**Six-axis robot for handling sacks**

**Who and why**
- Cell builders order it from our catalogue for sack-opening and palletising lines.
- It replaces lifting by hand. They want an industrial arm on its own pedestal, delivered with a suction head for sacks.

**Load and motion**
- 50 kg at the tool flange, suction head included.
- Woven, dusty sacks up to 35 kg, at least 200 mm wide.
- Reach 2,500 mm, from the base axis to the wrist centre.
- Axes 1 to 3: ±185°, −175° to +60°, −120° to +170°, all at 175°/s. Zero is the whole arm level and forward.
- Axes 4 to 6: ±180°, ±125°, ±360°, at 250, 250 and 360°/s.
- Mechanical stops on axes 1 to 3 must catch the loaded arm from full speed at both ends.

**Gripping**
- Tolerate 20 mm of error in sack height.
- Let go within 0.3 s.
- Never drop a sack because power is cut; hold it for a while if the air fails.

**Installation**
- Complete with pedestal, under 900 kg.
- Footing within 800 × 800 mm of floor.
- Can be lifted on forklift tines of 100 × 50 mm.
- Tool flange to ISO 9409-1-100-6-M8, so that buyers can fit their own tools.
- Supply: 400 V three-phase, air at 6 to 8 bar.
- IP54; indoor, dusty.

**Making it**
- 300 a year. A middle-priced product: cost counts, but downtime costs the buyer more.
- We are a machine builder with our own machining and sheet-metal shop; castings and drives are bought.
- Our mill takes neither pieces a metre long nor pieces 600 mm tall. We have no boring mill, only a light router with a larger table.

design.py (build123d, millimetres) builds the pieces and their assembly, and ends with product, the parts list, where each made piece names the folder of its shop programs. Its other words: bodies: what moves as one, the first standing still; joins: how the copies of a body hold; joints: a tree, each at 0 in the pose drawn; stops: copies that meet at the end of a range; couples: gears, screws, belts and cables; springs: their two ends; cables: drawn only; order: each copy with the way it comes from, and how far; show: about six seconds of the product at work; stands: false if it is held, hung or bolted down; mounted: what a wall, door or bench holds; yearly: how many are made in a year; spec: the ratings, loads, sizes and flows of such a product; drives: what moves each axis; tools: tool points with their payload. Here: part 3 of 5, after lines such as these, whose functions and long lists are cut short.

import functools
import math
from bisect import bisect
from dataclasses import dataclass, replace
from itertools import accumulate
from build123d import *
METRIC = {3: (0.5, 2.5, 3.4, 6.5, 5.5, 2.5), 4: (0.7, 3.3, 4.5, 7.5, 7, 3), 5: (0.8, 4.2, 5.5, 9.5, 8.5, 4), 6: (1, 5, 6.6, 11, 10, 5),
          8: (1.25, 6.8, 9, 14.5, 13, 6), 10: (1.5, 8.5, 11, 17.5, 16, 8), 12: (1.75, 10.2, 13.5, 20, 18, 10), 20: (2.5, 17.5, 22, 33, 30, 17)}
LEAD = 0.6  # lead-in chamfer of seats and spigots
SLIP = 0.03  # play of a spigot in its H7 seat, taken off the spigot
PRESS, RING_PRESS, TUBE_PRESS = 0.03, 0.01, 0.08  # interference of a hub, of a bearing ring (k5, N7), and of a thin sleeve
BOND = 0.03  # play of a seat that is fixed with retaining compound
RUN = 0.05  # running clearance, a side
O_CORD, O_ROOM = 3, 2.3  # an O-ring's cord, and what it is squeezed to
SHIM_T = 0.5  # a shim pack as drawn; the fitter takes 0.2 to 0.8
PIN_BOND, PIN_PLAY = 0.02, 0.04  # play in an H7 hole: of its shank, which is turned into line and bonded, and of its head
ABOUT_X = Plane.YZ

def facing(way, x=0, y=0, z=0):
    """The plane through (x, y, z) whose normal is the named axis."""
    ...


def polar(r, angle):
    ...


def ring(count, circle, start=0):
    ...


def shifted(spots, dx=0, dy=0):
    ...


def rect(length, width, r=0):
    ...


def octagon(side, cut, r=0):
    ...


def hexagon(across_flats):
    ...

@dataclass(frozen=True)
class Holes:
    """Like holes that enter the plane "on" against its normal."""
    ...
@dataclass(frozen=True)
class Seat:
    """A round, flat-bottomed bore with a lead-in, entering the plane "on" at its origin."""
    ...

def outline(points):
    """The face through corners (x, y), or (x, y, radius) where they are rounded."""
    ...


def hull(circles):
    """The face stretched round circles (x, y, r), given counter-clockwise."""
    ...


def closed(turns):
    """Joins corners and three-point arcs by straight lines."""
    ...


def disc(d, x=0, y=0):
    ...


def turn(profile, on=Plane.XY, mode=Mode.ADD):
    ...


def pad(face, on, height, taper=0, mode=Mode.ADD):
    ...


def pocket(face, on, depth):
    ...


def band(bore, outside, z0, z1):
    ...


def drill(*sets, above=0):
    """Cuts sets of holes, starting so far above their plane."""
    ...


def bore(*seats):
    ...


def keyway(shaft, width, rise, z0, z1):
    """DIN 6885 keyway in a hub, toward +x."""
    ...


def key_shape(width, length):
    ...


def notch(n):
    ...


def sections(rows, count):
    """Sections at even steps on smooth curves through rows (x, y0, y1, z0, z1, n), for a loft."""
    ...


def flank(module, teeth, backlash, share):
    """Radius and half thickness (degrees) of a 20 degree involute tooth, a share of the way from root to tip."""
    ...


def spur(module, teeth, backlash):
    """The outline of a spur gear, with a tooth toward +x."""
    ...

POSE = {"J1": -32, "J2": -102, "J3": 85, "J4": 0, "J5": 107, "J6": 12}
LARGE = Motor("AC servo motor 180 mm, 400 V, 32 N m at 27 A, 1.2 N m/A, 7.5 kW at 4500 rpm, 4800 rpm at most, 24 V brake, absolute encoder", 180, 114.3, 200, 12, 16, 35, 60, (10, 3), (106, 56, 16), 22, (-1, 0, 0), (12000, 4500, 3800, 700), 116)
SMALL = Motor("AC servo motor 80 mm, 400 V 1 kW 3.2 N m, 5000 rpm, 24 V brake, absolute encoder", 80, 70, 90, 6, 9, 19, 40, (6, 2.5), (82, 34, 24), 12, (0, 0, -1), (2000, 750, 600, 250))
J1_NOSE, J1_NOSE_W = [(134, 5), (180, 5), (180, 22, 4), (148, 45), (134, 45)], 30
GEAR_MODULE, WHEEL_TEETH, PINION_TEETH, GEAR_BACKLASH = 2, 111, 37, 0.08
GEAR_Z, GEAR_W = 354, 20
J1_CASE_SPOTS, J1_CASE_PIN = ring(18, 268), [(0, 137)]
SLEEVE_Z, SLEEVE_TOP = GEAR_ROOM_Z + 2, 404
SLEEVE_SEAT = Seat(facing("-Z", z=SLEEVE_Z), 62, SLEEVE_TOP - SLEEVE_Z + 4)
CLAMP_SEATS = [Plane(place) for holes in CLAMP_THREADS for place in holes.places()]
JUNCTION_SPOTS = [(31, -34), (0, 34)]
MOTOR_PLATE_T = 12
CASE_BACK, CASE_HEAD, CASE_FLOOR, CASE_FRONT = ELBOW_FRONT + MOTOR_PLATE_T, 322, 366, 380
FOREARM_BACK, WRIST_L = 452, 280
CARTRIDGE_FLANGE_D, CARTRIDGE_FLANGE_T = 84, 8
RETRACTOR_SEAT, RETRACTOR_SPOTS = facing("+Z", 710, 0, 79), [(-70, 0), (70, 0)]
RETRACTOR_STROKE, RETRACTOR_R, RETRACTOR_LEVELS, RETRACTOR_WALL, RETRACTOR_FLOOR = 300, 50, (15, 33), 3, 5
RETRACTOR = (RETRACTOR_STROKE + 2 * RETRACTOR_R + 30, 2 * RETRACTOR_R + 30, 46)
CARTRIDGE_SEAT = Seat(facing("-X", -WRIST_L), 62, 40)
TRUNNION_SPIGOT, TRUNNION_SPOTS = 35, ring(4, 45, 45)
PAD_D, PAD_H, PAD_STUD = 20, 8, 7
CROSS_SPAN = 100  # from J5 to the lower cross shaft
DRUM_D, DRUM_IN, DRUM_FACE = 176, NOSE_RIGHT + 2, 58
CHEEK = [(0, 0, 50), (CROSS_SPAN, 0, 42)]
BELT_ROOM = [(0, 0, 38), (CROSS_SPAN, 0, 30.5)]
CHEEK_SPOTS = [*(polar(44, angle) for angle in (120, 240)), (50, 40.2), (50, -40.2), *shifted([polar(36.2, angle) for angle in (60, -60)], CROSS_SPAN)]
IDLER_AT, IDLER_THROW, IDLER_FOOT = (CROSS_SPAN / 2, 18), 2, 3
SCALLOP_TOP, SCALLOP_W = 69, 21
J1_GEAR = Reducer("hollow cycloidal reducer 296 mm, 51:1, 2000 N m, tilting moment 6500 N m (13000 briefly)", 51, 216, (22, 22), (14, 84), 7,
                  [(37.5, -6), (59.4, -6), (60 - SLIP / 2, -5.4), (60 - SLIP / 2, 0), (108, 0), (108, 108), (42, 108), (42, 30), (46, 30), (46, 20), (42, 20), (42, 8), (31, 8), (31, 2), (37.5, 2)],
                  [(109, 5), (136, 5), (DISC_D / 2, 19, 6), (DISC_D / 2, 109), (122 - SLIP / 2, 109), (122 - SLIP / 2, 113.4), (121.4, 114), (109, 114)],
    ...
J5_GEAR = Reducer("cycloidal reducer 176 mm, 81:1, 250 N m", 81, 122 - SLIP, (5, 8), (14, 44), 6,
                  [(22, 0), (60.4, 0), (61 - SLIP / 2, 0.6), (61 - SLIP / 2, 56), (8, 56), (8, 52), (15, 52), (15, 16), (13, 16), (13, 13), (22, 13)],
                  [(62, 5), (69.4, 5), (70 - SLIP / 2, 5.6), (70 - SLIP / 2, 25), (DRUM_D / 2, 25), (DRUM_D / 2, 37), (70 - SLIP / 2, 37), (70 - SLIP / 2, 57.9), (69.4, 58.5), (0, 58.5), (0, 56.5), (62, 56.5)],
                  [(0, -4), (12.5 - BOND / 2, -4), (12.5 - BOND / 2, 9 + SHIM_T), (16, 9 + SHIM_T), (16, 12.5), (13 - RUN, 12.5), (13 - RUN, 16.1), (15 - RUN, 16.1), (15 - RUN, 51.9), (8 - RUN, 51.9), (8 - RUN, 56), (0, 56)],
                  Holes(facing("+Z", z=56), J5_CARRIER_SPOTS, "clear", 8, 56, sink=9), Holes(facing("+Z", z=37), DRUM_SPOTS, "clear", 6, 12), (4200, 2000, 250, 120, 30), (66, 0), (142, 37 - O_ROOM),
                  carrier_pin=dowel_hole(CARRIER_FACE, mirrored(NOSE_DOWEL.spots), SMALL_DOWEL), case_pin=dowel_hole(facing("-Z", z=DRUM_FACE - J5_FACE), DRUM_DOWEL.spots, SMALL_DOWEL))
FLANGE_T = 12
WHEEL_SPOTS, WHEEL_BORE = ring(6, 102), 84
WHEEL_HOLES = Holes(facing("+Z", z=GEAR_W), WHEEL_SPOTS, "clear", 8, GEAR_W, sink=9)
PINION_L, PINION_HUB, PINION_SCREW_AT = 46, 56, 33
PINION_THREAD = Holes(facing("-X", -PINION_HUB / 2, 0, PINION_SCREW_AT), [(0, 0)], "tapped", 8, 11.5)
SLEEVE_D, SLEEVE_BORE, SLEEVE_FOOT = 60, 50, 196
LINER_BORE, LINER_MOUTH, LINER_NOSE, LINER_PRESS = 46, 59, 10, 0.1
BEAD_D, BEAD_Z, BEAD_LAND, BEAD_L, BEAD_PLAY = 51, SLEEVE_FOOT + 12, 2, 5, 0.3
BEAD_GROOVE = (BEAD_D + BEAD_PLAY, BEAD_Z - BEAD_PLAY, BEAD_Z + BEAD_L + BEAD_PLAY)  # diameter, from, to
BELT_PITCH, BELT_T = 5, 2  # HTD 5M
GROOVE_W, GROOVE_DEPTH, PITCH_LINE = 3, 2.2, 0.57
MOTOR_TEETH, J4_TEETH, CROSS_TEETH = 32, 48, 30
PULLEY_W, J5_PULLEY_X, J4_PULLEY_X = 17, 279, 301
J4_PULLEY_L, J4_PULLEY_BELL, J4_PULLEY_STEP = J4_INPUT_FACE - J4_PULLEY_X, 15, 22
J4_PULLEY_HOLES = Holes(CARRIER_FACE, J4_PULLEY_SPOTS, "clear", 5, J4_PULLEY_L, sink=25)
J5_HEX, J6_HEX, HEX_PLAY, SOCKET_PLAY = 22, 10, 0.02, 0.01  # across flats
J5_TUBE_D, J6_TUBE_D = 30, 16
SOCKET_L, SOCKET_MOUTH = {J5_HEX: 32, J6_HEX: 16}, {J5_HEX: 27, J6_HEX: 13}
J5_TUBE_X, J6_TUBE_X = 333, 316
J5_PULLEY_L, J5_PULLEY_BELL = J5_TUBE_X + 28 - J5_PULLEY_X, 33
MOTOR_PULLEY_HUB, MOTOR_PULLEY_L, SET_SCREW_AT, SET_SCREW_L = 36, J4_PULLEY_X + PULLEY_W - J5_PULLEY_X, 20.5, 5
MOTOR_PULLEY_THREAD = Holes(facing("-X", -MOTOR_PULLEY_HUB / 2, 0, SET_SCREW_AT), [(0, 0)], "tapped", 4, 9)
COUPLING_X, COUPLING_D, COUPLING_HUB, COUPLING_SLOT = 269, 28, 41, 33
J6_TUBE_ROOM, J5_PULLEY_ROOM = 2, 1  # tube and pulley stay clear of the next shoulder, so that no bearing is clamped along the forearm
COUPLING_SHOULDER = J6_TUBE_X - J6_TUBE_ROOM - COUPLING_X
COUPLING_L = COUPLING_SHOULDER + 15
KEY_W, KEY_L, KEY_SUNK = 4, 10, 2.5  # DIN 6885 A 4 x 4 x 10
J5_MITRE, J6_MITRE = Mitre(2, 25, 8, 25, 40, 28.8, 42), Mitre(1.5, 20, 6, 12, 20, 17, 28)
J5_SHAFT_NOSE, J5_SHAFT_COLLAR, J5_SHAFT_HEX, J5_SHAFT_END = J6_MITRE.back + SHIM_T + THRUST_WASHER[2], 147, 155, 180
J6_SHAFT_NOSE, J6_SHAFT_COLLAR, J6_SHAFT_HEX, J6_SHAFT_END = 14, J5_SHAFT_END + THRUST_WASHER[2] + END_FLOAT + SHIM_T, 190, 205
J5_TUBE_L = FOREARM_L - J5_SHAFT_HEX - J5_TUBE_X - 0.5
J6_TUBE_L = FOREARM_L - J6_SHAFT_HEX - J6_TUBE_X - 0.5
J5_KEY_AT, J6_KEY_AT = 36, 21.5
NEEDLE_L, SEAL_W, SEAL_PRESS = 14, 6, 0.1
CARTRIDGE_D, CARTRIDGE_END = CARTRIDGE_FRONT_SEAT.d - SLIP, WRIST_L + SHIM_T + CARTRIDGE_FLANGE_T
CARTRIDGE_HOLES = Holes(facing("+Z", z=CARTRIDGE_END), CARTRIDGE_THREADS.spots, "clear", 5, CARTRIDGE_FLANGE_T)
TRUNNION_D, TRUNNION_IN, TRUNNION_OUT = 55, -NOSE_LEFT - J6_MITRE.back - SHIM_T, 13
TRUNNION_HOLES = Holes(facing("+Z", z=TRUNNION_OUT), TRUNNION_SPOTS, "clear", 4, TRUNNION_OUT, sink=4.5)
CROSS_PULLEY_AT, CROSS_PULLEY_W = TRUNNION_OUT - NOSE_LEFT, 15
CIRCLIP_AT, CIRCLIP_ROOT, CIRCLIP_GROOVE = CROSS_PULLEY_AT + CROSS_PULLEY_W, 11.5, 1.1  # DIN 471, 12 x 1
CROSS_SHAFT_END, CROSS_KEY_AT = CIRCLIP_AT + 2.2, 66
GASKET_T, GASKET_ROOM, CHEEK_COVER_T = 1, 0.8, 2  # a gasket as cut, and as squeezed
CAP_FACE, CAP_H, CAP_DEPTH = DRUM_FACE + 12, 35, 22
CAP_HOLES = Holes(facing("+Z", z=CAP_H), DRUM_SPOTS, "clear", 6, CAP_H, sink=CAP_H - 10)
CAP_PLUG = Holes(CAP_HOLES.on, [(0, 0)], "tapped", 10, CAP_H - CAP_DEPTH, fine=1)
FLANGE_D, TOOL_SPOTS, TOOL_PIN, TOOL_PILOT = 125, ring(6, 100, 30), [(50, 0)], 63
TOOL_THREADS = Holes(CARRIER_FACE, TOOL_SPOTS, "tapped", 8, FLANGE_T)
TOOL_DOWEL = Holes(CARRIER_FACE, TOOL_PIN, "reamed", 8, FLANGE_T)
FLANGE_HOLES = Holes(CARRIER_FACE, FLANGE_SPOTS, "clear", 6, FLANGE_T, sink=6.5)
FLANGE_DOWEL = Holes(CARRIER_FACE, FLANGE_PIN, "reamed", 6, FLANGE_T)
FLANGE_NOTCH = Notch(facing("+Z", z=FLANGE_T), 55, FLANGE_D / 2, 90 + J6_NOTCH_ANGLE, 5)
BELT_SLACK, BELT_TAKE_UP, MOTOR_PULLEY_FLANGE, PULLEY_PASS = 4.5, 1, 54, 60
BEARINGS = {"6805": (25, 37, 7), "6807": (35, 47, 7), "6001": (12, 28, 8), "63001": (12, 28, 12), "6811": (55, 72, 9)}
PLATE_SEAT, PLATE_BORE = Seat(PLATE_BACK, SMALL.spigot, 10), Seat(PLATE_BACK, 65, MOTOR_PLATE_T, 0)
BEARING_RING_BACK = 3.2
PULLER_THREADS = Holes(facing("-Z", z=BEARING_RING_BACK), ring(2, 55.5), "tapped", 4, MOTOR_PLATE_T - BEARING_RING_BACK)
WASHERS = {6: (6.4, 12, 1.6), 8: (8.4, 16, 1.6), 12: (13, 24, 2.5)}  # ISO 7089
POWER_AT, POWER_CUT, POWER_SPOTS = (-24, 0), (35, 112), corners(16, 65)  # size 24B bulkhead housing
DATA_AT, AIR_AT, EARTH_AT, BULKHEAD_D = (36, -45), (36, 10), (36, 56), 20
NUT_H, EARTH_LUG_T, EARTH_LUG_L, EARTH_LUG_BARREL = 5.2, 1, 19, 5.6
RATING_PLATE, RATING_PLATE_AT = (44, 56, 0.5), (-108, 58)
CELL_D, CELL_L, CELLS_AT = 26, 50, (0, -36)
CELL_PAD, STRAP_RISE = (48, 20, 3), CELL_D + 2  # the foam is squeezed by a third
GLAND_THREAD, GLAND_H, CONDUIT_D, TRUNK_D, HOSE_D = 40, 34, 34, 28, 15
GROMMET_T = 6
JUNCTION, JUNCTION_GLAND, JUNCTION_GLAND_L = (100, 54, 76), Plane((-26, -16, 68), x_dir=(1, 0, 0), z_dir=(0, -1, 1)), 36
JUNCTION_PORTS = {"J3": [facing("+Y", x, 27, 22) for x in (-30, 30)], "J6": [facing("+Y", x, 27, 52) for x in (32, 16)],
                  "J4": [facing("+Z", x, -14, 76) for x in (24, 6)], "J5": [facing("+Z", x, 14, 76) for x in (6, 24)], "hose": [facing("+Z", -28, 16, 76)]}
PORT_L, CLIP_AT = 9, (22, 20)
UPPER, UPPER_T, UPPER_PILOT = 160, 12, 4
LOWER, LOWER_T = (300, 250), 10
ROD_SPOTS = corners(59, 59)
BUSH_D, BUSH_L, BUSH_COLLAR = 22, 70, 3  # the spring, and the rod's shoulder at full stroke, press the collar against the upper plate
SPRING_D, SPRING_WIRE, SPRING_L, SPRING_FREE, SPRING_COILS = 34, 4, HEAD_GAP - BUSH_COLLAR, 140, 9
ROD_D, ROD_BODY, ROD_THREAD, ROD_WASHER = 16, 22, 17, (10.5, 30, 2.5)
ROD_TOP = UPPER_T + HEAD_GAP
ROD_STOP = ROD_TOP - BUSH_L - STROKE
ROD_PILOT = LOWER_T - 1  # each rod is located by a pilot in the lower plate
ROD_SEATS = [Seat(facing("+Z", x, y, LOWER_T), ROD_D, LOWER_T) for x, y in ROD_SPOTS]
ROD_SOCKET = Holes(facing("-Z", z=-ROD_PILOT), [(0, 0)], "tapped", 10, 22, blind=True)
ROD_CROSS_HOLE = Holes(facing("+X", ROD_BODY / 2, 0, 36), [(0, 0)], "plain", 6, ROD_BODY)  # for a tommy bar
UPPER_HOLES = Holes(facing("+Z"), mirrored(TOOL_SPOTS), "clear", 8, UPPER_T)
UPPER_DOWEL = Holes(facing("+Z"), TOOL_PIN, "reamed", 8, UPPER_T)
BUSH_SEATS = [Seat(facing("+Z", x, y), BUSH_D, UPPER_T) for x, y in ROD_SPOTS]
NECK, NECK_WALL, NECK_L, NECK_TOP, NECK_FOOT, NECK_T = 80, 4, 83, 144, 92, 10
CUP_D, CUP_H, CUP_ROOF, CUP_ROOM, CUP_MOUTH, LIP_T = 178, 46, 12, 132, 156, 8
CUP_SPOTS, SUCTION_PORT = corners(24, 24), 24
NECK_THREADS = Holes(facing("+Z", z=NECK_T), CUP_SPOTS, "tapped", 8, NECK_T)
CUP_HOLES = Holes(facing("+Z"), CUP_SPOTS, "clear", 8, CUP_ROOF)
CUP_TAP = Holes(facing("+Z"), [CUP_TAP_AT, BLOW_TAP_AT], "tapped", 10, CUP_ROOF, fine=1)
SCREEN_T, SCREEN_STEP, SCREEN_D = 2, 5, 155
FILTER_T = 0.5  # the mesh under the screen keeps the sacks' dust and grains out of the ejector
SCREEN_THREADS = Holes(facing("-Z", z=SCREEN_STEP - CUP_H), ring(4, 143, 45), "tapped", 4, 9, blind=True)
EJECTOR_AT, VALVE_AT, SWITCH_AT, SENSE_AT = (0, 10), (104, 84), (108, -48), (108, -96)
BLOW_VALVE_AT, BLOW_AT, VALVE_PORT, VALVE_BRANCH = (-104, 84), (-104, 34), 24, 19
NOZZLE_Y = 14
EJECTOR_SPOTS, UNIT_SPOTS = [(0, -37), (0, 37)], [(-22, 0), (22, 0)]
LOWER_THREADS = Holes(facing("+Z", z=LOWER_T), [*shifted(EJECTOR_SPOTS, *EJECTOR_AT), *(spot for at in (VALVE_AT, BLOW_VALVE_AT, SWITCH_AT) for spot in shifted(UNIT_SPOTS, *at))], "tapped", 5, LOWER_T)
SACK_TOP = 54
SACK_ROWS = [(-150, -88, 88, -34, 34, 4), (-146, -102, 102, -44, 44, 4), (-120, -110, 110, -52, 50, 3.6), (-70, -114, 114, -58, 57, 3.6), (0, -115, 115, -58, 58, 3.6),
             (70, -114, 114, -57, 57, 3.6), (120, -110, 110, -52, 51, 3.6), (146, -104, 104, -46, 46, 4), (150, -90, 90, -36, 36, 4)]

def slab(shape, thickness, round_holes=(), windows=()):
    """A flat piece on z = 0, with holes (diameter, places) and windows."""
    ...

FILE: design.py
def make_cheek_gasket():
    with BuildPart() as part:
        slab(hull(CHEEK), GASKET_T, [(METRIC[4][2], CHEEK_SPOTS)], [hull(BELT_ROOM)])
    return part.part


# ---------------------------------------------------------------- turned pieces: each is given by its outside and its bore, from its lower end up


def lathe(outside, inside=()):
    """Revolves the outside (radius, z), less the bore."""
    turn([*outside, *inside[::-1]] if inside else [(0, outside[0][1]), *outside, (0, outside[-1][1])])


def steps(*rows, start=0, lead=0.5, inside=False):
    """A stepped profile from rows of (diameter, end), with a lead-in at both ends."""
    points, z = [], start
    for d, end in rows:
        slight = points and abs(points[-1][0] - d / 2) < 0.3  # a slight step is a ramp
        points += [(d / 2, z + (1 if slight else 0)), (d / 2, end)]
        z = end
    (r0, z0), (r1, z1), way = points[0], points[-1], lead if inside else -lead
    return [(r0 + way, z0), (r0, z0 + lead), *points[1:-1], (r1, z1 - lead), (r1 + way, z1)]


def flats(across, z0, z1):
    """Mills a shaft's end to a hexagon."""
    pad(disc(4 * across) - outline(hexagon(across - HEX_PLAY)), Plane.XY.offset(z0), z1 - z0, mode=Mode.SUBTRACT)


def keyseat(shaft, z):
    pocket(key_shape(KEY_W, KEY_L), facing("+X", shaft / 2 + 1, 0, z), KEY_SUNK + 1)


def pulley_d(teeth):
    return teeth * BELT_PITCH / math.pi - 2 * PITCH_LINE


def groove_spots(teeth):
    """The centres of the round roots."""
    return ring(teeth, pulley_d(teeth) - 2 * GROOVE_DEPTH + GROOVE_W)


def grooves(teeth, z0, z1):
    groove = outline(shifted(rect(2 * GROOVE_W, GROOVE_W, GROOVE_W / 2), groove_spots(teeth)[0][0] + GROOVE_W / 2))
    cutter = Solid.extrude(Pos(0, 0, z0) * groove, (0, 0, z1 - z0))
    add([Rot(0, 0, 360 * k / teeth) * cutter for k in range(teeth)], mode=Mode.SUBTRACT)


def tip_d(teeth):
    return GEAR_MODULE * (teeth + 2)


WHEEL = steps((tip_d(WHEEL_TEETH), GEAR_W)), steps((WHEEL_BORE, GEAR_W), inside=True)
PINION = steps((tip_d(PINION_TEETH), GEAR_W), (PINION_HUB, PINION_L)), steps((LARGE.shaft, PINION_L), inside=True)
SLEEVE = (steps((SLEEVE_D, SLEEVE_Z - 4), (69, SLEEVE_Z), (SLEEVE_SEAT.d + TUBE_PRESS, SLEEVE_TOP + 4), start=SLEEVE_FOOT, lead=1),
          steps((SLEEVE_BORE, SLEEVE_TOP + 4), start=SLEEVE_FOOT, lead=1.5, inside=True))
COMB_Z = SLEEVE_TOP + 2 - GROMMET_T
LINER_D = SLEEVE_BORE + LINER_PRESS
LINER_BARREL = steps((LINER_MOUTH, SLEEVE_FOOT), (LINER_D, COMB_Z), start=SLEEVE_FOOT - LINER_NOSE)
LINER_BEAD = [(LINER_D / 2, BEAD_Z), (BEAD_D / 2, BEAD_Z), (BEAD_D / 2, BEAD_Z + BEAD_LAND), (LINER_D / 2, BEAD_Z + BEAD_L)]
LINER = ([*LINER_BARREL[:-2], *LINER_BEAD, *LINER_BARREL[-2:]],
         [(LINER_MOUTH / 2 - 1, SLEEVE_FOOT - LINER_NOSE), (LINER_BORE / 2, SLEEVE_FOOT - LINER_NOSE + 4, 9), (LINER_BORE / 2, COMB_Z)])
J4_PULLEY = (steps((pulley_d(J4_TEETH), PULLEY_W), (68, J4_PULLEY_L), (42 - SLIP, J4_PULLEY_L + 3), lead=0.3),
             steps((42, J4_PULLEY_BELL), (37 + BOND, J4_PULLEY_STEP), (33, J4_PULLEY_L + 3), inside=True))
J5_BEARING_AT = J4_PULLEY_X + J4_PULLEY_BELL - J5_PULLEY_X
J5_PULLEY_SHOULDER = J5_BEARING_AT - J5_PULLEY_ROOM
# The J5 pulley lies between two bearings: it slides out of the one in the J4 pulley, and takes the other with it
J5_PULLEY_TAIL = CASE_BACK - BEARINGS["6807"][2] - J5_PULLEY_X
J5_PULLEY = (steps((35 + RING_PRESS, CASE_BACK - J5_PULLEY_X), (38.5, 0), (pulley_d(MOTOR_TEETH), PULLEY_W), (40, J5_PULLEY_SHOULDER - 1), (28.6, J5_PULLEY_SHOULDER), (25 - RING_PRESS, J5_BEARING_AT + 7.5),
                   (24.8, J5_PULLEY_L), start=J5_PULLEY_TAIL, lead=0.3),
             steps((30, J5_PULLEY_BELL), (17, J5_PULLEY_L), start=J5_PULLEY_TAIL, inside=True))
J5_PULLEY_HEX = J5_TUBE_X - J5_PULLEY_X
BEARING_RING = (steps((PLATE_SEAT.d - 2 * RUN, PLATE_SEAT.depth), (PLATE_BORE.d - 0.5, MOTOR_PLATE_T), start=BEARING_RING_BACK),
                steps((43, MOTOR_PLATE_T - BEARINGS["6807"][2]), (BEARINGS["6807"][1] - RING_PRESS, MOTOR_PLATE_T), start=BEARING_RING_BACK, inside=True))
COUPLING = steps((COUPLING_D, COUPLING_HUB), (15, COUPLING_SHOULDER), (11.4, COUPLING_L))
COUPLING_SEAT = Seat(facing("-Z"), SMALL.shaft, 37, 0.5)
COUPLING_THREAD = Holes(facing("-X", -COUPLING_D / 2, 0, SET_SCREW_AT), [(0, 0)], "tapped", 4, 5)
J5_SHAFT = (steps((25 - BOND, J5_MITRE.back - 1), (25 + RING_PRESS, J5_SHAFT_COLLAR), (28.6, J5_SHAFT_HEX), (24.8, J5_SHAFT_END), start=J5_SHAFT_NOSE),
            steps((16, J5_SHAFT_NOSE + NEEDLE_L), (13, J5_SHAFT_END - NEEDLE_L), (16, J5_SHAFT_END), start=J5_SHAFT_NOSE, lead=0.3, inside=True))
J6_SHAFT = steps((12 - BOND, J6_MITRE.back), (12, J6_SHAFT_COLLAR), (15, J6_SHAFT_HEX), (11.4, J6_SHAFT_END), start=J6_SHAFT_NOSE)
CROSS_SHAFT = steps((12 - BOND, J6_MITRE.back - 1), (12 + RING_PRESS, CROSS_PULLEY_AT), (12 - SLIP, CROSS_SHAFT_END), start=J6_SHAFT_NOSE, lead=0.3)
CARTRIDGE = (steps((CARTRIDGE_D, WRIST_L - 38), (CARTRIDGE_SEAT.d - SLIP, WRIST_L + SHIM_T), (CARTRIDGE_FLANGE_D - SLIP, CARTRIDGE_END), start=J5_MITRE.back),
             steps((37 + BOND, J5_MITRE.back + 7), (33, J5_SHAFT_COLLAR - 7), (37 + BOND, J5_SHAFT_COLLAR + 3), (38, CARTRIDGE_END), start=J5_MITRE.back, inside=True))
TRUNNION = (steps((TRUNNION_SPIGOT - SLIP, 0), (TRUNNION_D + RING_PRESS, TRUNNION_OUT - 1.5), (58, TRUNNION_OUT), start=-TRUNNION_IN, lead=0.4),
            steps((28 - RING_PRESS, 8 - TRUNNION_IN), (24, TRUNNION_OUT - 8), (28 - RING_PRESS, TRUNNION_OUT), start=-TRUNNION_IN, lead=0.4, inside=True))
FLANGE = steps((FLANGE_D, FLANGE_T)), steps((TOOL_PILOT, 6), (50, FLANGE_T), inside=True)
BUSH = steps((BUSH_D, BUSH_L - UPPER_T - BUSH_COLLAR), (SPRING_D, BUSH_L - UPPER_T), (BUSH_D + PRESS, BUSH_L - 0.5)), steps((ROD_D, BUSH_L - 0.5), inside=True)
IDLER_L = IDLER_FOOT + BEARINGS["63001"][2]
IDLER_PIN = steps((16, IDLER_FOOT), (12 + RING_PRESS, IDLER_L), lead=0.3)
IDLER_HOLE = Holes(facing("+Z", z=IDLER_L), [(IDLER_THROW, 0)], "clear", 5, IDLER_L)
IDLER_KEY_HOLE = Holes(IDLER_HOLE.on, [(-4, 0)], "plain", 2, 5, blind=True)  # for a pin spanner
ROD = steps((ROD_D - SLIP, 0), (ROD_BODY, ROD_STOP), (ROD_D - 2 * RUN, ROD_TOP), (7.7, ROD_TOP + 2.5), (10, ROD_TOP + ROD_THREAD), start=-ROD_PILOT, lead=1)
CUP = (steps((CUP_D, 0), start=-CUP_H, lead=1),
       steps((CUP_MOUTH, SCREEN_STEP - CUP_H), (CUP_ROOM, -CUP_ROOF), (SUCTION_PORT, 0), start=-CUP_H, inside=True))
CAP = [(DRUM_D / 2, 0), (DRUM_D / 2, 14, 12), (64, CAP_H - 2, 30), (30, CAP_H)]
CAP_ROOM = Seat(facing("-Z"), 140, CAP_DEPTH)


def make_j1_wheel():
    with BuildPart() as part:
        lathe(*WHEEL)
        pad(spur(GEAR_MODULE, WHEEL_TEETH, GEAR_BACKLASH), Plane.XY, GEAR_W, mode=Mode.INTERSECT)
        drill(WHEEL_HOLES)
    return part.part


def make_j1_pinion():
    with BuildPart() as part:
        lathe(*PINION)
        pad(spur(GEAR_MODULE, PINION_TEETH, GEAR_BACKLASH), Plane.XY, PINION_L, mode=Mode.INTERSECT)
        keyway(LARGE.shaft, LARGE.key[0], LARGE.key[1] + 0.3, 0, PINION_L)
        drill(PINION_THREAD)
    return part.part


def make_cable_sleeve():
    with BuildPart() as part:
        lathe(*SLEEVE)
        turn(band(SLEEVE_BORE, *BEAD_GROOVE), mode=Mode.SUBTRACT)
    return part.part


def make_sleeve_liner():
    """The leads slide on it as J1 turns, and leave over its flared mouth."""
    with BuildPart() as part:
        lathe(*LINER)
    return part.part


def make_j4_pulley():
    with BuildPart() as part:
        lathe(*J4_PULLEY)
        grooves(J4_TEETH, 0, PULLEY_W)
        drill(J4_PULLEY_HOLES)
    return part.part


def make_j5_pulley():
    with BuildPart() as part:
        lathe(*J5_PULLEY)
        grooves(MOTOR_TEETH, 0, PULLEY_W)
        flats(J5_HEX, J5_PULLEY_HEX, J5_PULLEY_L)
    return part.part


def make_bearing_ring():
    with BuildPart() as part:
        lathe(*BEARING_RING)
        drill(PULLER_THREADS)
    return part.part


def make_j6_coupling():
    with BuildPart() as part:
        lathe(COUPLING)
        bore(COUPLING_SEAT)
        drill(COUPLING_THREAD)
        pocket(key_shape(SMALL.key[0], 2 * (COUPLING_SLOT + SMALL.key[0] / 2)), facing("+X", COUPLING_D / 2), COUPLING_D / 2)
        flats(J6_HEX, COUPLING_SHOULDER, COUPLING_L)
    return part.part


def connecting_tube(d, across, length):
    """Drawn tube whose bore is countersunk and broached to a hexagon at each end."""
    mouth = SOCKET_MOUTH[across] / 2
    lathe([(d / 2, 0), (d / 2, length)], steps((across, length), lead=mouth - across / 2, inside=True))
    for z in (0, length - SOCKET_L[across]):
        pad(outline(hexagon(across + SOCKET_PLAY)), Plane.XY.offset(z), SOCKET_L[across], mode=Mode.SUBTRACT)


def make_j5_tube():
    with BuildPart() as part:
        connecting_tube(J5_TUBE_D, J5_HEX, J5_TUBE_L)
    return part.part


def make_j6_tube():
    with BuildPart() as part:
        connecting_tube(J6_TUBE_D, J6_HEX, J6_TUBE_L)
    return part.part


def make_j5_pinion_shaft():
    with BuildPart() as part:
        lathe(*J5_SHAFT)
        flats(J5_HEX, J5_SHAFT_HEX, J5_SHAFT_END)
        keyseat(25, J5_KEY_AT)
    return part.part


def make_j6_pinion_shaft():
    with BuildPart() as part:
        lathe(J6_SHAFT)
        flats(J6_HEX, J6_SHAFT_HEX, J6_SHAFT_END)
        keyseat(12, J6_KEY_AT)
    return part.part


def make_cross_shaft():
    with BuildPart() as part:
        lathe(CROSS_SHAFT)
        turn(band(CIRCLIP_ROOT, 14, CIRCLIP_AT, CIRCLIP_AT + CIRCLIP_GROOVE), mode=Mode.SUBTRACT)
        keyseat(12, J6_KEY_AT)
        keyseat(12, CROSS_KEY_AT)
    return part.part


def make_bearing_cartridge():
    with BuildPart() as part:
        lathe(*CARTRIDGE)
        drill(CARTRIDGE_HOLES)
    return part.part


def make_cartridge_shim():
    with BuildPart() as part:
        slab(disc(CARTRIDGE_FLANGE_D - 1), SHIM_T, [(CARTRIDGE_SEAT.d + 1, [(0, 0)]), (CARTRIDGE_HOLES.d, CARTRIDGE_HOLES.spots)])
    return part.part


def make_trunnion():
    with BuildPart() as part:
        lathe(*TRUNNION)
        drill(TRUNNION_HOLES)
    return part.part


def make_idler_pin():
    with BuildPart() as part:
        lathe(IDLER_PIN)
        drill(IDLER_HOLE, IDLER_KEY_HOLE)
    return part.part


def make_drum_cap():
    with BuildPart() as part:
        lathe(CAP)
        bore(CAP_ROOM)
        drill(CAP_HOLES, CAP_PLUG)
    return part.part


def make_tool_flange():
    with BuildPart() as part:
        lathe(*FLANGE)
        drill(TOOL_THREADS, TOOL_DOWEL, FLANGE_HOLES, FLANGE_DOWEL)
        notch(FLANGE_NOTCH)
    return part.part


# ---------------------------------------------------------------- suction head


def make_upper_plate():
    with BuildPart() as part:
        pad(outline(rect(UPPER, UPPER, 6)), Plane.XY.offset(-UPPER_T), UPPER_T)
        r = TOOL_PILOT / 2 - SLIP
        turn([(0, 0), (r, 0), (r, UPPER_PILOT - LEAD), (r - LEAD, UPPER_PILOT), (0, UPPER_PILOT)])
        bore(*BUSH_SEATS)
        drill(UPPER_HOLES, UPPER_DOWEL)
    return part.part


def make_guide_bush():
    with BuildPart() as part:
        lathe(*BUSH)
    return part.part


def make_guide_rod():
    with BuildPart() as part:
        lathe(ROD)
        drill(ROD_SOCKET, ROD_CROSS_HOLE)
    return part.part


def make_spring():
    with BuildPart() as part:
        turn(band(SPRING_D - 2 * SPRING_WIRE, SPRING_D, 0, SPRING_L))
    return part.part


def make_lower_plate():
    with BuildPart() as part:
        slab(outline(rect(*LOWER, 6)), LOWER_T, [(20, [EJECTOR_AT]), (12, [SENSE_AT, BLOW_AT])])
        bore(*ROD_SEATS)
        drill(LOWER_THREADS)
    return part.part


def make_neck_flange():
    with BuildPart() as part:
        slab(outline(rect(NECK_TOP, NECK_TOP, 8)), NECK_T, [(METRIC[10][2], ROD_SPOTS), (20, [EJECTOR_AT])])
    return part.part


def make_neck():
    with BuildPart() as part:
        slab(outline(rect(NECK, NECK, 2 * NECK_WALL)), NECK_L, windows=[outline(rect(NECK - 2 * NECK_WALL, NECK - 2 * NECK_WALL, NECK_WALL))])
    return part.part


def make_neck_foot():
    with BuildPart() as part:
        slab(outline(rect(NECK_FOOT, NECK_FOOT, 14)), NECK_T, [(SUCTION_PORT, [(0, 0)])])
        drill(NECK_THREADS)
    return part.part


def make_suction_cup():
    with BuildPart() as part:
        lathe(*CUP)
        drill(CUP_HOLES, CUP_TAP, SCREEN_THREADS)
    return part.part


def make_screen():
    """Keeps the sack out of the cup."""
    with BuildPart() as part:
        slab(disc(SCREEN_D), SCREEN_T, [(METRIC[4][2], SCREEN_THREADS.spots), (12, [(0, 0), *ring(6, 36), *ring(12, 72), *ring(18, 108)])])
    return part.part


def make_lip():
    with BuildPart() as part:
        slab(disc(CUP_D), LIP_T, [(CUP_MOUTH, [(0, 0)])])
    return part.part


# ---------------------------------------------------------------- bought pieces


@functools.cache
def make_screw(m, length):
    """ISO 4762."""
    head, key, tip = METRIC[m][4] / 2, METRIC[m][5], min(0.6, 0.12 * m)
    with BuildPart() as part:
        turn([(0, -length), (m / 2 - tip, -length), (m / 2, tip - length), (m / 2, 0), (head, 0), (head, 0.9 * m), (head - 0.09 * m, m), (0, m)])
        pocket(outline(hexagon(key)), Plane.XY.offset(m), 0.55 * m)
    return part.part


@functools.cache
def make_button_screw(m, length):
    """ISO 7380."""
    with BuildPart() as part:
        turn([(0, -length), (0.38 * m, -length), (m / 2, 0.12 * m - length), (m / 2, 0), (0.95 * m, 0), (0.95 * m, 0.08 * m), (0.86 * m, 0.22 * m), (0.39 * m, 0.55 * m), (0, 0.55 * m)])
        pocket(outline(hexagon(0.62 * m)), Plane.XY.offset(0.55 * m), 0.32 * m)
    return part.part


def make_set_screw(m, length):
    """ISO 4026."""
    with BuildPart() as part:
        tip = min(0.6, 0.12 * m)
        lathe([(m / 2 - tip, -length), (m / 2, tip - length), (m / 2, 0)])
        pocket(outline(hexagon(m / 2)), Plane.XY, m / 2)
    return part.part


def make_plug():
    """DIN 906 M10, closing a port of a gear room."""
    with BuildPart() as part:
        lathe([(4.4, -8), (5, -7.4), (5, 0)])
        pocket(outline(hexagon(5)), Plane.XY, 4)
    return part.part


def make_dowel(d, length):
    with BuildPart() as part:
        lathe(steps((d, length), lead=d / 10))
    return part.part


def make_relieved_pin(d, length, head=0):
    """A round shank and a diamond head, half of the length unless given. The head bears along y only, on two lands a fifth of d wide."""
    head = head or length / 2
    narrow, wide = 3 * d / 8, 2 * d / 3
    with BuildPart() as part:
        lathe(steps((d - PIN_BOND, length - head), (d - PIN_PLAY, length), lead=d / 10))
        pad(disc(2 * d) - outline([(narrow, 0), (0, wide), (-narrow, 0), (0, -wide)]), Plane.XY.offset(length - head), head, mode=Mode.SUBTRACT)
    return part.part

def make_nut():
    """ISO 4032 M6."""
    with BuildPart() as part:
        slab(outline(hexagon(10)), NUT_H, [(6, [(0, 0)])])
    return part.part


def make_earth_lug():
    """DIN 46234, with its barrel toward +x."""
    with BuildPart() as part:
        slab(hull([(0, 0, 5.5), (11, 0, 2)]), EARTH_LUG_T, [(WASHERS[6][0], [(0, 0)])])
        pad(disc(EARTH_LUG_BARREL), facing("-X", EARTH_LUG_L, 0, EARTH_LUG_BARREL / 2 + 0.2), 9)
    return part.part


def make_rating_plate():
    with BuildPart() as part:
        slab(outline(rect(*RATING_PLATE[:2], 2)), RATING_PLATE[2])
    return part.part


def make_ring(bore_d, outside, height):
    with BuildPart() as part:
        turn(band(bore_d, outside, 0, height))
    return part.part


def make_circlip():
    """DIN 471 12 x 1, as it sits in its groove."""
    with BuildPart() as part:
        pad(disc(14.4, -0.6), Plane.XY, 1)
        pad(outline(shifted(rect(4.4, 8.4, 1.4), 6.8)), Plane.XY, 1)
        for shape in (disc(CIRCLIP_ROOT), outline(shifted(rect(10, 1.6), 7)), disc(1.7, 7.2, 2.5), disc(1.7, 7.2, -2.5)):
            pocket(shape, Plane.XY.offset(1), 1)
    return part.part


def make_o_ring(bore_d):
    with BuildPart() as part:
        Torus((bore_d + O_CORD) / 2, O_CORD / 2)
    return part.part


def o_ring_groove(bore_d, z):
    turn(band(bore_d - 1, bore_d + 2 * O_CORD + 1, z, z + O_ROOM), mode=Mode.SUBTRACT)


def make_lock_nut():
    """ISO 7040 M10."""
    with BuildPart() as part:
        pad(outline(hexagon(16)), Plane.XY, 8.4)
        turn([(0, 0), (8, 0), (9.3, 1), (9.3, 7.4), (8, 8.4), (0, 8.4)], mode=Mode.INTERSECT)
        turn([(0, 8.4), (7.5, 8.4), (6.4, 11.4), (0, 11.4)])
        pocket(disc(10), Plane.XY.offset(11.4), 11.4)
    return part.part


def make_key():
    with BuildPart() as part:
        pad(key_shape(KEY_W, KEY_L), Plane.XY, KEY_W)
    return part.part


def make_bearing(size, outer):
    """One ring; the balls are drawn as a rib on the inner one."""
    bore_d, outside, width = BEARINGS[size]
    split, balls, play = (bore_d + 0.32 * (outside - bore_d)) / 2, 0.35, RUN * outer
    track = [(split + play, 0), (split + play, 0.3 * width - play), (split + balls + play, 0.3 * width - play), (split + balls + play, 0.7 * width + play), (split + play, 0.7 * width + play), (split + play, width)]
    with BuildPart() as part:
        turn([*track, *(((outside if outer else bore_d) / 2, z) for z in (width, 0))])
    return part.part


def motor_section(m):
    """The square body, notched at the corners for the screws."""
    half, notch = m.side / 2, m.spots[0][0] - METRIC[m.screw][4] / 2 - 2.5
    corner = [(half, notch, m.side / 40), (notch, notch, METRIC[m.screw][4] / 2 + 1), (notch, half, m.side / 40)]
    return outline([(*tuple(Vector(x, y).rotate(Axis.Z, angle))[:2], r) for angle in (0, 90, 180, 270) for x, y, r in corner])


def make_stator(m):
    with BuildPart() as part:
        pad(motor_section(m), facing("-Z"), m.lengths[0])
        pad(outline(octagon(m.side, m.side * 0.1, 3)), facing("-Z"), m.flange)
        lathe([((m.spigot - SLIP) / 2, 0), ((m.spigot - SLIP) / 2, 2.5), (m.spigot / 2 - 0.5, 3)])
        turn([(0, 3), (m.shaft / 2 + RUN, 3), (m.shaft / 2 + RUN, -m.flange), (0.28 * m.side, -m.flange), (0.28 * m.side, -m.lengths[0]), (0, -m.lengths[0])], mode=Mode.SUBTRACT)
        drill(m.holes)
        if m.o_ring:
            o_ring_groove(m.o_ring, -O_ROOM)
    return part.part


def make_rotor(m):
    """Shaft, key and magnet pack; its tail runs through the brake to the encoder."""
    r, pack, (key_w, rise) = m.shaft / 2, 0.28 * m.side - 0.8, m.key
    tail = -m.lengths[0] - m.lengths[1] - 6
    with BuildPart() as part:
        lathe([(r, tail), (r, 0.2 - m.lengths[0]), (pack, 0.2 - m.lengths[0]), (pack, -m.flange - 0.2), (r, -m.flange - 0.2), (r, m.shaft_l - 0.5), (r - 0.5, m.shaft_l)])
        pad(key_shape(key_w, 0.65 * m.shaft_l), facing("+X", r - rise, 0, 0.61 * m.shaft_l), 2 * rise)
    return part.part


def make_brake(m):
    """Spring-applied brake, with the motor's two right-angle plugs on its side."""
    top = -m.lengths[0]
    with BuildPart() as part:
        pad(motor_section(m), facing("-Z", z=top), m.lengths[1])
        pocket(disc(m.shaft + 2 * RUN), Plane.XY.offset(top), m.lengths[1])
        for k in (0, 1):
            at = m.plug(k)
            pad(disc(0.8 * m.socket), facing("+Y", at.X, m.side / 2 - 1, at.Z), 0.7 * m.socket + 1)
            lathe_on = Plane(at, z_dir=m.mouth)
            turn([(0, -0.55 * m.socket), (m.socket / 2, -0.55 * m.socket, 2), (m.socket / 2, 0.8 * m.socket), (0.35 * m.socket, m.socket), (0, m.socket)], lathe_on)
    return part.part


def make_encoder(m):
    top, r = -m.lengths[0] - m.lengths[1], 0.34 * m.side
    with BuildPart() as part:
        turn([(m.shaft / 2 + 1, top), (r, top), (r - 2, top - m.lengths[2], 5), (0, top - m.lengths[2]), (0, top - 7), (m.shaft / 2 + 1, top - 7)])
    return part.part


def race_room(g, play):
    """Cuts the grooves for a reducer's two main bearings."""
    depth, width = g.race
    for z in g.races:
        turn(band(g.journal - depth - 2 * play, g.journal + depth, z - play, z + width + play), mode=Mode.SUBTRACT)


def make_carrier(g):
    with BuildPart() as part:
        turn(g.carrier)
        race_room(g, RUN)
        drill(g.carrier_holes, g.carrier_pin)
        if g.carrier_notch:
            notch(g.carrier_notch)
        if g.carrier_ring:
            o_ring_groove(*g.carrier_ring)
    return part.part


def make_case(g):
    with BuildPart() as part:
        turn(g.case)
        race_room(g, 0)
        turn(band(g.journal, g.journal + g.race[0], g.seal, g.seal + 5), mode=Mode.SUBTRACT)
        drill(g.case_holes)
        if g.case_pin:
            drill(g.case_pin)
        if g.ports:
            for port in g.port_holes:
                drill(port, replace(port, kind="plain", size=6, depth=g.ports[1] - g.ports[2] + 0.5))
        if g.case_notch:
            notch(g.case_notch)
        if g.case_ring:
            o_ring_groove(*g.case_ring)
        if g is J5_GEAR:
            drill(Holes(facing("+Z", z=58.5), ring(8, 104, -POSE["J5"]), "plain", METRIC[8][3], 2))  # the carrier's screws go in through these
        if g is J1_GEAR:
            scallop = outline(shifted(rect(40, SCALLOP_W, SCALLOP_W / 2), J1_CASE_SPOTS[0][0] + 20 - SCALLOP_W / 2))
            for k in range(len(J1_CASE_SPOTS)):
                pad(Rot(0, 0, 360 * k / len(J1_CASE_SPOTS)) * scallop, Plane.XY, SCALLOP_TOP, mode=Mode.SUBTRACT)
            extrude(Plane.XZ * outline(J1_NOSE), J1_NOSE_W / 2, both=True)
            pad(disc(SCALLOP_W, *J1_CASE_SPOTS[0]), Plane.XY, SCALLOP_TOP, mode=Mode.SUBTRACT)
    return part.part


def make_main_bearing(g):
    return make_ring(g.journal - g.race[0], g.journal + g.race[0], g.race[1])


def make_lip_seal(g):
    with BuildPart() as part:
        r, outside = g.journal / 2 + 0.02, (g.journal + g.race[0]) / 2
        turn([(outside, 0), (outside, 5), (r, 5), (r, 3.5), (r + 1.2, 0)])
    return part.part


def make_input(g, threads=None, motor=None, key=None):
    """The reducer's input shaft: tapped for a wheel, bored for a motor, or with a keyseat (diameter, z)."""
    with BuildPart() as part:
        turn(g.shaft)
        if threads:
            drill(threads)
        if motor:
            keyway(motor.shaft, motor.key[0], motor.key[1] + 0.3, g.shaft[0][1], g.shaft[-1][1])
        if key:
            keyseat(*key)
    return part.part


def make_shaft_seal(shaft, outside, width):
    """DIN 3760. Its lip is drawn 0.3 into the shaft."""
    with BuildPart() as part:
        r, seat = shaft / 2, outside / 2 + SEAL_PRESS
        turn([(seat, 0), (seat, width), (r + 1, width), (r - 0.3, width - 2), (r + 1, 2), (r + 1, 0)])
    return part.part


def make_mitre(g):
    """Straight teeth that run toward the apex, with a gap toward +x."""
    cone, m = g.module * g.teeth / math.sqrt(2), g.module
    along, up = Vector(1, 0, 1).normalized(), Vector(1, 0, -1).normalized()
    toe, seat = 1 - g.face / cone, g.bore / 2
    point = lambda share, rise: (lambda p: (p.X, p.Z))((along * cone + up * rise) * share)
    front, back = point(toe, -1.6 * m), point(1, -2.4 * m)
    equal = g.teeth * math.sqrt(2)  # teeth of the equivalent spur gear
    side = [(polar(r, 180 / equal - half)) for r, half in (flank(m, equal, 0.09 * m, share) for share in (0, 0.3, 0.55, 0.8, 1.08))]
    gap = [along * cone + up * (x - cone) + Vector(0, way * y, 0) for way in (1, -1) for x, y in side[::way]]
    with BuildPart() as part:
        turn([(seat, front[1]), front, point(toe, m), point(1, m), back, (min(g.hub / 2, back[0]), back[1]), (g.hub / 2, g.back - 1), (g.boss / 2, g.back - 1), (g.boss / 2, g.back), (seat, g.back)])
        cutter = Solid.make_loft([Wire.make_polygon([p * share for p in gap]) for share in (toe - 0.02, 1.02)], ruled=True)
        add([Rot(0, 0, 360 * k / g.teeth) * cutter for k in range(g.teeth)], mode=Mode.SUBTRACT)
        keyway(g.bore, KEY_W, KEY_W - KEY_SUNK + 0.4, 0, g.back)
    return part.part


def make_motor_pulley():
    d, rim = pulley_d(MOTOR_TEETH), MOTOR_PULLEY_FLANGE / 2
    with BuildPart() as part:
        lathe([(rim, 0), (rim, 0.8), (d / 2, 0.8), (d / 2, PULLEY_W - 0.8), (rim, PULLEY_W - 0.8), (rim, PULLEY_W), (MOTOR_PULLEY_HUB / 2, PULLEY_W), (MOTOR_PULLEY_HUB / 2, MOTOR_PULLEY_L)],
              [(SMALL.shaft / 2, z) for z in (0, MOTOR_PULLEY_L)])
        drill(MOTOR_PULLEY_THREAD)
        grooves(MOTOR_TEETH, 0.8, PULLEY_W - 0.8)
        keyway(SMALL.shaft, SMALL.key[0], SMALL.key[1] + 0.3, 0, MOTOR_PULLEY_L)
    return part.part


def make_cross_pulley():
    d, w = pulley_d(CROSS_TEETH), CROSS_PULLEY_W
    with BuildPart() as part:
        lathe([(8.5, 0), (8.5, 1), (d / 2 + 3, 1), (d / 2 + 3, 1.8), (d / 2, 1.8), (d / 2, w - 0.8), (d / 2 + 3, w - 0.8), (d / 2 + 3, w)], [(6, 0), (6, w)])
        grooves(CROSS_TEETH, 1.8, w - 0.8)
        keyway(12, KEY_W, KEY_W - KEY_SUNK + 0.3, 0, w)
    return part.part


def make_belt(teeth, span, width):
    """The belt's back, round a pulley at the origin and one at x = span."""
    loop = lambda more: hull([(x, 0, pulley_d(z) / 2 + more) for x, z in zip((0, span), teeth)])
    with BuildPart() as part:
        slab(loop(BELT_T), width, windows=[loop(0.02)])
    return part.part


def make_j6_belt():
    """Round the two cross pulleys, with one run pressed in by the idler."""
    def loop(more):
        r, roller = pulley_d(CROSS_TEETH) / 2 + more, BEARINGS["63001"][1] / 2 + BELT_T + 0.02 - more
        angle = math.degrees(math.atan2(*IDLER_AT[::-1]) + math.acos((r + roller) / math.hypot(*IDLER_AT)))
        arc = lambda centre, radius, *angles: [Vector(centre) + Vector(polar(radius, a)) for a in angles]
        return closed([arc((0, 0), r, angle, 180, 270), arc((CROSS_SPAN, 0), r, 270, 0, 180 - angle), arc(IDLER_AT, roller, -angle, 270, 180 + angle)])
    with BuildPart() as part:
        slab(loop(BELT_T), 12, windows=[loop(0.02)])
    return part.part


def make_buffer(b):
    """Tube, caps and face are drawn as one piece."""
    r, stud = b.d / 2, b.stud / 2
    with BuildPart() as part:
        lathe([(stud - LEAD, -b.stud), (stud, LEAD - b.stud), (stud, 0), (r - 1.5, 0), (r, 1.5), (r, b.length, 2), (r / 2, b.length)])
        pad(disc(b.d - 2 * b.wall), Plane.XY.offset(b.wall), b.length - 2.5 * b.wall, mode=Mode.SUBTRACT)
    return part.part


def make_wrist_buffer():
    with BuildPart() as part:
        lathe([(2.4, -PAD_STUD), (3, 0.6 - PAD_STUD), (3, 0), (PAD_D / 2, 0), (PAD_D / 2, PAD_H, 2), (PAD_D / 4, PAD_H)])
    return part.part


def make_gland():
    """M40 conduit gland: it bears on z = 0, with its thread toward -z."""
    with BuildPart() as part:
        pad(outline(hexagon(48)), Plane.XY, 8)
        lathe([(GLAND_THREAD / 2, -12), (GLAND_THREAD / 2, 0), (23.5, 0), (23.5, GLAND_H - 3), (21, GLAND_H)])
        turn([(0, -12), (15, -12), (15, 8), (CONDUIT_D / 2 + 0.2, 8), (CONDUIT_D / 2 + 0.2, GLAND_H), (0, GLAND_H)], mode=Mode.SUBTRACT)
    return part.part


def make_gland_nut():
    with BuildPart() as part:
        slab(outline(hexagon(46)), 5, [(GLAND_THREAD, [(0, 0)])])
    return part.part


def make_junction_box():
    """A die-cast box with two feet; the trunk enters from -y, and the leads leave through glands."""
    length, width, height = JUNCTION
    with BuildPart() as part:
        pad(outline(rect(length, width, 6)), Plane.XY, height)
        fillet(part.edges().group_by(Axis.Z)[-1], 3)
        for x, y in JUNCTION_SPOTS:
            pad(hull([(x, y, 9), (x, y / 2, 9)]), Plane.XY, 4)
        turn([(0, 0), (22, 0), (22, JUNCTION_GLAND_L - 3), (20, JUNCTION_GLAND_L), (0, JUNCTION_GLAND_L)], JUNCTION_GLAND)
        for name, ports in JUNCTION_PORTS.items():
            for port in ports:
                pad(disc(HOSE_D + 4 if name == "hose" else 14), port, PORT_L)
        pocket(outline(rect(length - 8, width - 8, 3)), Plane.XY.offset(height - 4), height - 8)
        drill(Holes(facing("+Z", z=4), JUNCTION_SPOTS, "clear", 6, 4))
    return part.part


def make_hose_clip():
    with BuildPart() as part:
        pad(outline([(-9, 0), (30, 0, 4), (36, 20, 6), (30, 33, 8), (12, 33, 8), (9, 5, 2), (-9, 5)]), ABOUT_X.offset(-8), 16)
        pad(disc(HOSE_D, *CLIP_AT), ABOUT_X.offset(-8), 16, mode=Mode.SUBTRACT)
        drill(Holes(facing("+Z", z=5), [(0, 0)], "clear", 6, 5))
    return part.part


def make_retractor():
    """The hose is clamped at the rear, runs round a fixed and a sprung sheave, and leaves by a flared mouth. Carriage and spring are left out."""
    (length, width, height), (low, high), wall = RETRACTOR, RETRACTOR_LEVELS, RETRACTOR_WALL
    with BuildPart() as part:
        pad(outline(rect(length, width, 8)), Plane.XY, height)
        fillet(part.edges().group_by(Axis.Z)[-1], wall)
        pad(outline(rect(length - 2 * wall, width - 2 * wall, 8 - wall)), Plane.XY.offset(RETRACTOR_FLOOR), height - RETRACTOR_FLOOR - wall, mode=Mode.SUBTRACT)
        for side in (1, -1):
            turn(band(2 * (RETRACTOR_R - wall) - HOSE_D - 1, 2 * RETRACTOR_R - HOSE_D - 1, 0, height), facing("+Z", side * RETRACTOR_STROKE / 2))
        for end, r, flare in ((facing("-X", -length / 2, -RETRACTOR_R, high), HOSE_D / 2, 1), (facing("+X", length / 2, -RETRACTOR_R, low), HOSE_D / 2 + 1.5, 4)):
            turn([(0, -wall), (12, -wall), (r + flare + 2, 20), (0, 20)], end)
            turn([(0, -8), (r, -8), (r, 10), (r + flare, 20), (0, 20)], end, Mode.SUBTRACT)
        drill(Holes(facing("+Z", z=height), RETRACTOR_SPOTS, "clear", 6, height, sink=height - RETRACTOR_FLOOR))
    return part.part


def make_power_connector():
    """Size 24B bulkhead housing with its insert and two latches."""
    with BuildPart() as part:
        pad(outline(rect(43, 140, 4)), Plane.XY, 4)
        pad(outline(rect(43, 120, 4)), Plane.XY, 28)
        pad(outline(rect(POWER_CUT[0] - 1, POWER_CUT[1] - 8, 3)), facing("-Z"), 20)
        pocket(outline(rect(35, 110, 3)), Plane.XY.offset(28), 12)
        with Locations(*[(x, 6.7 * k, 16) for x in (-7, 7) for k in (n - 5.5 for n in range(12))]):
            Cylinder(1.25, 9, align=(Align.CENTER, Align.CENTER, Align.MIN))
        for way in (1, -1):
            latch = outline([(way * 34, 12, 4), (way * 54, 12, 4), (way * 58, 44, 3), (way * 44, 44, 3)])
            for x in (21, -23.5):
                pad(latch, ABOUT_X.offset(x), 2.5)
        drill(Holes(facing("+Z", z=4), POWER_SPOTS, "clear", 4, 4))
    return part.part


def make_bulkhead(bore_d):
    """A round panel socket or air coupling with an M20 thread."""
    with BuildPart() as part:
        pad(outline(hexagon(26)), Plane.XY, 6)
        lathe([(BULKHEAD_D / 2, -16), (BULKHEAD_D / 2, 0), (11.5, 0), (11.5, 24), (10.5, 25)])
        pocket(disc(bore_d), Plane.XY.offset(25), 41 if bore_d < 12 else 14)
    return part.part


def make_bulkhead_nut():
    with BuildPart() as part:
        slab(outline(hexagon(26)), 4, [(BULKHEAD_D, [(0, 0)])])
    return part.part


def make_cell():
    with BuildPart() as part:
        lathe(steps((CELL_D, CELL_L), lead=1))
    return part.part


def make_cell_pad():
    with BuildPart() as part:
        slab(outline(rect(*CELL_PAD[:2])), CELL_PAD[2])
    return part.part


def make_ejector():
    """Two multi-stage cartridges: air in at +x, vacuum port below, silencers behind."""
    with BuildPart() as part:
        pad(outline(rect(30, 88, 6)), Plane.XY, 5)
        pad(outline(rect(84, 60, 3)), Plane.XY, 36)
        turn([(0, 0), (8, 0), (8, 50), (6.5, 54), (0, 54)], facing("+X", 0, 0, 22))
        for y in (NOZZLE_Y, -NOZZLE_Y):
            turn([(0, -100), (13, -100, 2), (13, -66), (10, -66), (10, 0), (0, 0)], facing("+X", 0, y, 22))
            pad(disc(12), facing("+X", -100, y, 22), 106, mode=Mode.SUBTRACT)
        pocket(outline(rect(16, 2 * NOZZLE_Y + 14, 3)), Plane.XY.offset(30), 18)
        pocket(disc(20), facing("-Z"), 14)
        pad(disc(8), facing("+X", 0, 0, 22), 54, mode=Mode.SUBTRACT)
        drill(Holes(facing("+Z", z=5), EJECTOR_SPOTS, "clear", 5, 5))
    return part.part


def make_valve(first):
    """The outlet is toward -y. The first valve takes the hose's screwed ferrule from above, and passes unswitched air on to the second by a branch."""
    branch = facing("-X" if first else "+X", 0, VALVE_PORT, 18)
    with BuildPart() as part:
        pad(outline(rect(58, 24, 4)), Plane.XY, 5)
        pad(outline(rect(30, 30, 3)), Plane.XY, 30)
        pad(outline(rect(28, 22, 5)), Plane.XY.offset(30), 20)
        pad(disc(16), facing("-Y", z=18), VALVE_PORT)
        pad(outline(shifted(rect(22, 26, 8), 0, 22)), Plane.XY, 28)
        pad(disc(12), branch, VALVE_BRANCH)
        if first:
            pad(disc(19, 0, VALVE_PORT), Plane.XY, 42)
            pocket(disc(9, 0, VALVE_PORT), Plane.XY.offset(42), 29)
        pad(disc(8 if first else 6), facing("+Y", 0, -VALVE_PORT, 18), 2 * VALVE_PORT + 3, mode=Mode.SUBTRACT)
        pad(disc(5), branch, VALVE_BRANCH, mode=Mode.SUBTRACT)
        drill(Holes(facing("+Z", z=5), UNIT_SPOTS, "clear", 5, 5))
    return part.part


def make_vacuum_switch():
    with BuildPart() as part:
        pad(outline(rect(58, 22, 4)), Plane.XY, 5)
        pad(outline(rect(28, 24, 3)), Plane.XY, 52)
        lathe([(10, 52), (10, 60), (8, 62)])
        pad(disc(11), facing("-Y", z=18), 21)
        drill(Holes(facing("+Z", z=5), UNIT_SPOTS, "clear", 5, 5))
    return part.part


def make_elbow_fitting():
    with BuildPart() as part:
        pad(outline(hexagon(14)), Plane.XY, 6)
        lathe([(5, -8), (5, 6), (6, 6), (6, 26), (4, 28)])
        pad(disc(11), facing("-Y", z=21), 18)
        pad(disc(5), Plane.XY.offset(-8), 31, mode=Mode.SUBTRACT)
        pad(disc(5), facing("-Y", z=21), 18, mode=Mode.SUBTRACT)
    return part.part


def make_dust_filter():
    """The mesh is drawn as a plain sheet."""
    with BuildPart() as part:
        slab(disc(SCREEN_D), FILTER_T, [(METRIC[4][2], SCREEN_THREADS.spots)])
    return part.part


def make_sack():
    """A filled valve sack with folded ends, drawn flat where the lip holds it."""
    with BuildPart() as part:
        loft(sections(SACK_ROWS, 24))
        pocket(outline(rect(400, 400)), Plane.XY.offset(SACK_TOP + 20), 20)
        for way, x in (("-X", SACK_ROWS[0][0] + 1), ("+X", SACK_ROWS[-1][0] - 1)):
            pad(outline([(78, 0, 8), (54, 26, 8), (-54, 26, 8), (-78, 0, 8), (-54, -26, 8), (54, -26, 8)]), facing(way, x), 5, taper=30)
    return part.part


# ---------------------------------------------------------------- the parts list: what each piece is, and where its copies sit

# Structural screws are class 12.9 and torqued; all screws and set screws get medium thread-locker.
# The foundry delivers the two A356 castings heat-treated to T6. Screws that bear on them or go into them are torqued as class 8.8, on washers or with two diameters of thread.
ORANGE, BLACK, PALE, ZINC = "#f04a0c paint", "#1c1e22 paint", "#c9cabd paint", "zinc steel"
IRON, CAST_AL, MILD, SHAFT_STEEL, GEAR_STEEL, ALUMINIUM = "ductile iron", "aluminium A356", "mild steel S235", "alloy steel 42CrMo4", "case-hardening steel 16MnCr5", "aluminium 6061-T6"
PIECES, COPIES, SCREWS = {}, {}, {}


def place(name, body, places):
    """Adds copies of a piece to a body, and gives their names."""
    known = COPIES.setdefault(name, [])
    first = len(known)
    known += [(body, spot) for spot in (places if isinstance(places, list) else [places])]
    return [f"{name}-{k + 1}" for k in range(first, len(known))]


def made(name, body, places, material, finish, **more):
    PIECES[name] = {"folder": name.lower().replace(" ", "_"), "material": material, "finish": finish, **more}
    return place(name, body, places)


def bought(name, body, places, what, finish=None, **more):
    PIECES[name] = {"bought": what, **({"finish": finish} if finish else {}), **more}
    return place(name, body, places)


def over(frame, holes, lift=0):
    return [frame * spot for spot in holes.places(lift)]


def spread(frame, spots, z=0):
    return [frame * Pos(x, y, z) for x, y in spots]


def screwed(name, body, m, length, places, finish="blackened steel", standard="ISO4762"):
    SCREWS[name] = (make_screw if standard == "ISO4762" else make_button_screw, m, length)
    return bought(name, body, places, f"{standard} M{m}x{length}", finish)


def threads(holes):
    return [{"male": False, "d": holes.size, "pitch": holes.pitch, "from": list(spot.position), "to": list((spot * Pos(0, 0, -holes.depth)).position)}
            for spot in holes.places() if holes.kind == "tapped"]


def thread(male, d, pitch, z0, z1):
    return [{"male": male, "d": d, "pitch": pitch, "from": [0, 0, z0], "to": [0, 0, z1]}]


def reducer(joint, g, carrier, case, shaft, finish, shaft_threads=None):
    """Each of carrier, case and shaft is (body, place)."""
    steel = {"material": "steel"}
    return [*bought(f"{joint} carrier", *carrier, g.name, "steel", grams=g.grams[0], threads=threads(g.carrier_holes), **steel),
            *bought(f"{joint} case", *case, g.name, finish, grams=g.grams[1], threads=[t for holes in (g.case_holes, *(g.port_holes if g.ports else ())) for t in threads(holes)], **steel),
            *bought(f"{joint} input shaft", *shaft, g.name, "steel", grams=g.grams[2], threads=threads(shaft_threads) if shaft_threads else [], **steel),
            *bought(f"{joint} main bearing", case[0], [case[1] * Pos(0, 0, z) for z in g.races], g.name, "chrome", grams=g.grams[3], **steel),
            *bought(f"{joint} lip seal", case[0], case[1] * Pos(0, 0, g.seal), g.name, "black rubber", grams=g.grams[4], material="rubber NBR")]


def motor(size, m, body, rotor, at, brake=None):
    return [*bought(f"{size} stator", body, at, m.name, BLACK, grams=m.grams[0], material="aluminium"),
            *bought(f"{size} rotor", rotor, at, m.name, "steel", grams=m.grams[1], material="steel"),
            *bought(brake or f"{size} brake", body, at, m.name, BLACK, grams=m.grams[2], material="aluminium"),
            *bought(f"{size} encoder", body, at, m.name, BLACK, grams=m.grams[3], material="aluminium")]


def o_ring(body, frame, bore_d, z=-O_ROOM):
    return bought(f"O-ring {bore_d}", body, frame * Pos(0, 0, z + O_ROOM / 2), f"ORING {bore_d}x{O_CORD}", "black rubber", material="rubber NBR")


def bearing(size, inner, outer, at):
    what = "ball bearing {}-2RS, {} x {} x {}".format(size, *BEARINGS[size])
    return [*bought(f"Bearing {size} inner ring", inner, at, what, "chrome"), *bought(f"Bearing {size} outer ring", outer, at, what, "chrome")]


def keyed(body, shaft, d, z):
    return bought("Key", body, shaft * facing("+X", d / 2 - KEY_SUNK, 0, z).location, "parallel key DIN 6885 A 4 x 4 x 10", "steel", material="steel C45")


def mitre(name, g, body, at):
    return bought(name, body, at, f"mitre gear, module {g.module}, {g.teeth} teeth, hardened, finished to order: bore {g.bore} with a keyway {KEY_W} wide", "blackened steel", material="case-hardened steel")


def shimmed(name, size, body, axis, z):
    return bought(name, body, axis * Pos(0, 0, z), "pack of shim rings {:.0f} x {}, in steps of 0.05".format(*size), "steel", material="steel")


def gland(body, at, sheet):
    return (bought("Conduit gland", body, at, "metal conduit gland M40 x 1.5, with a swivel clamp on the conduit's ribs and a grip on the leads", BLACK, material="aluminium", grams=105, threads=thread(True, GLAND_THREAD, 1.5, 0, -12)),
            bought("Gland nut", body, at * Pos(0, 0, -sheet - 5), "lock nut M40 x 1.5", "blackened steel", material="steel", grams=22, threads=thread(False, GLAND_THREAD, 1.5, 0, 5)))
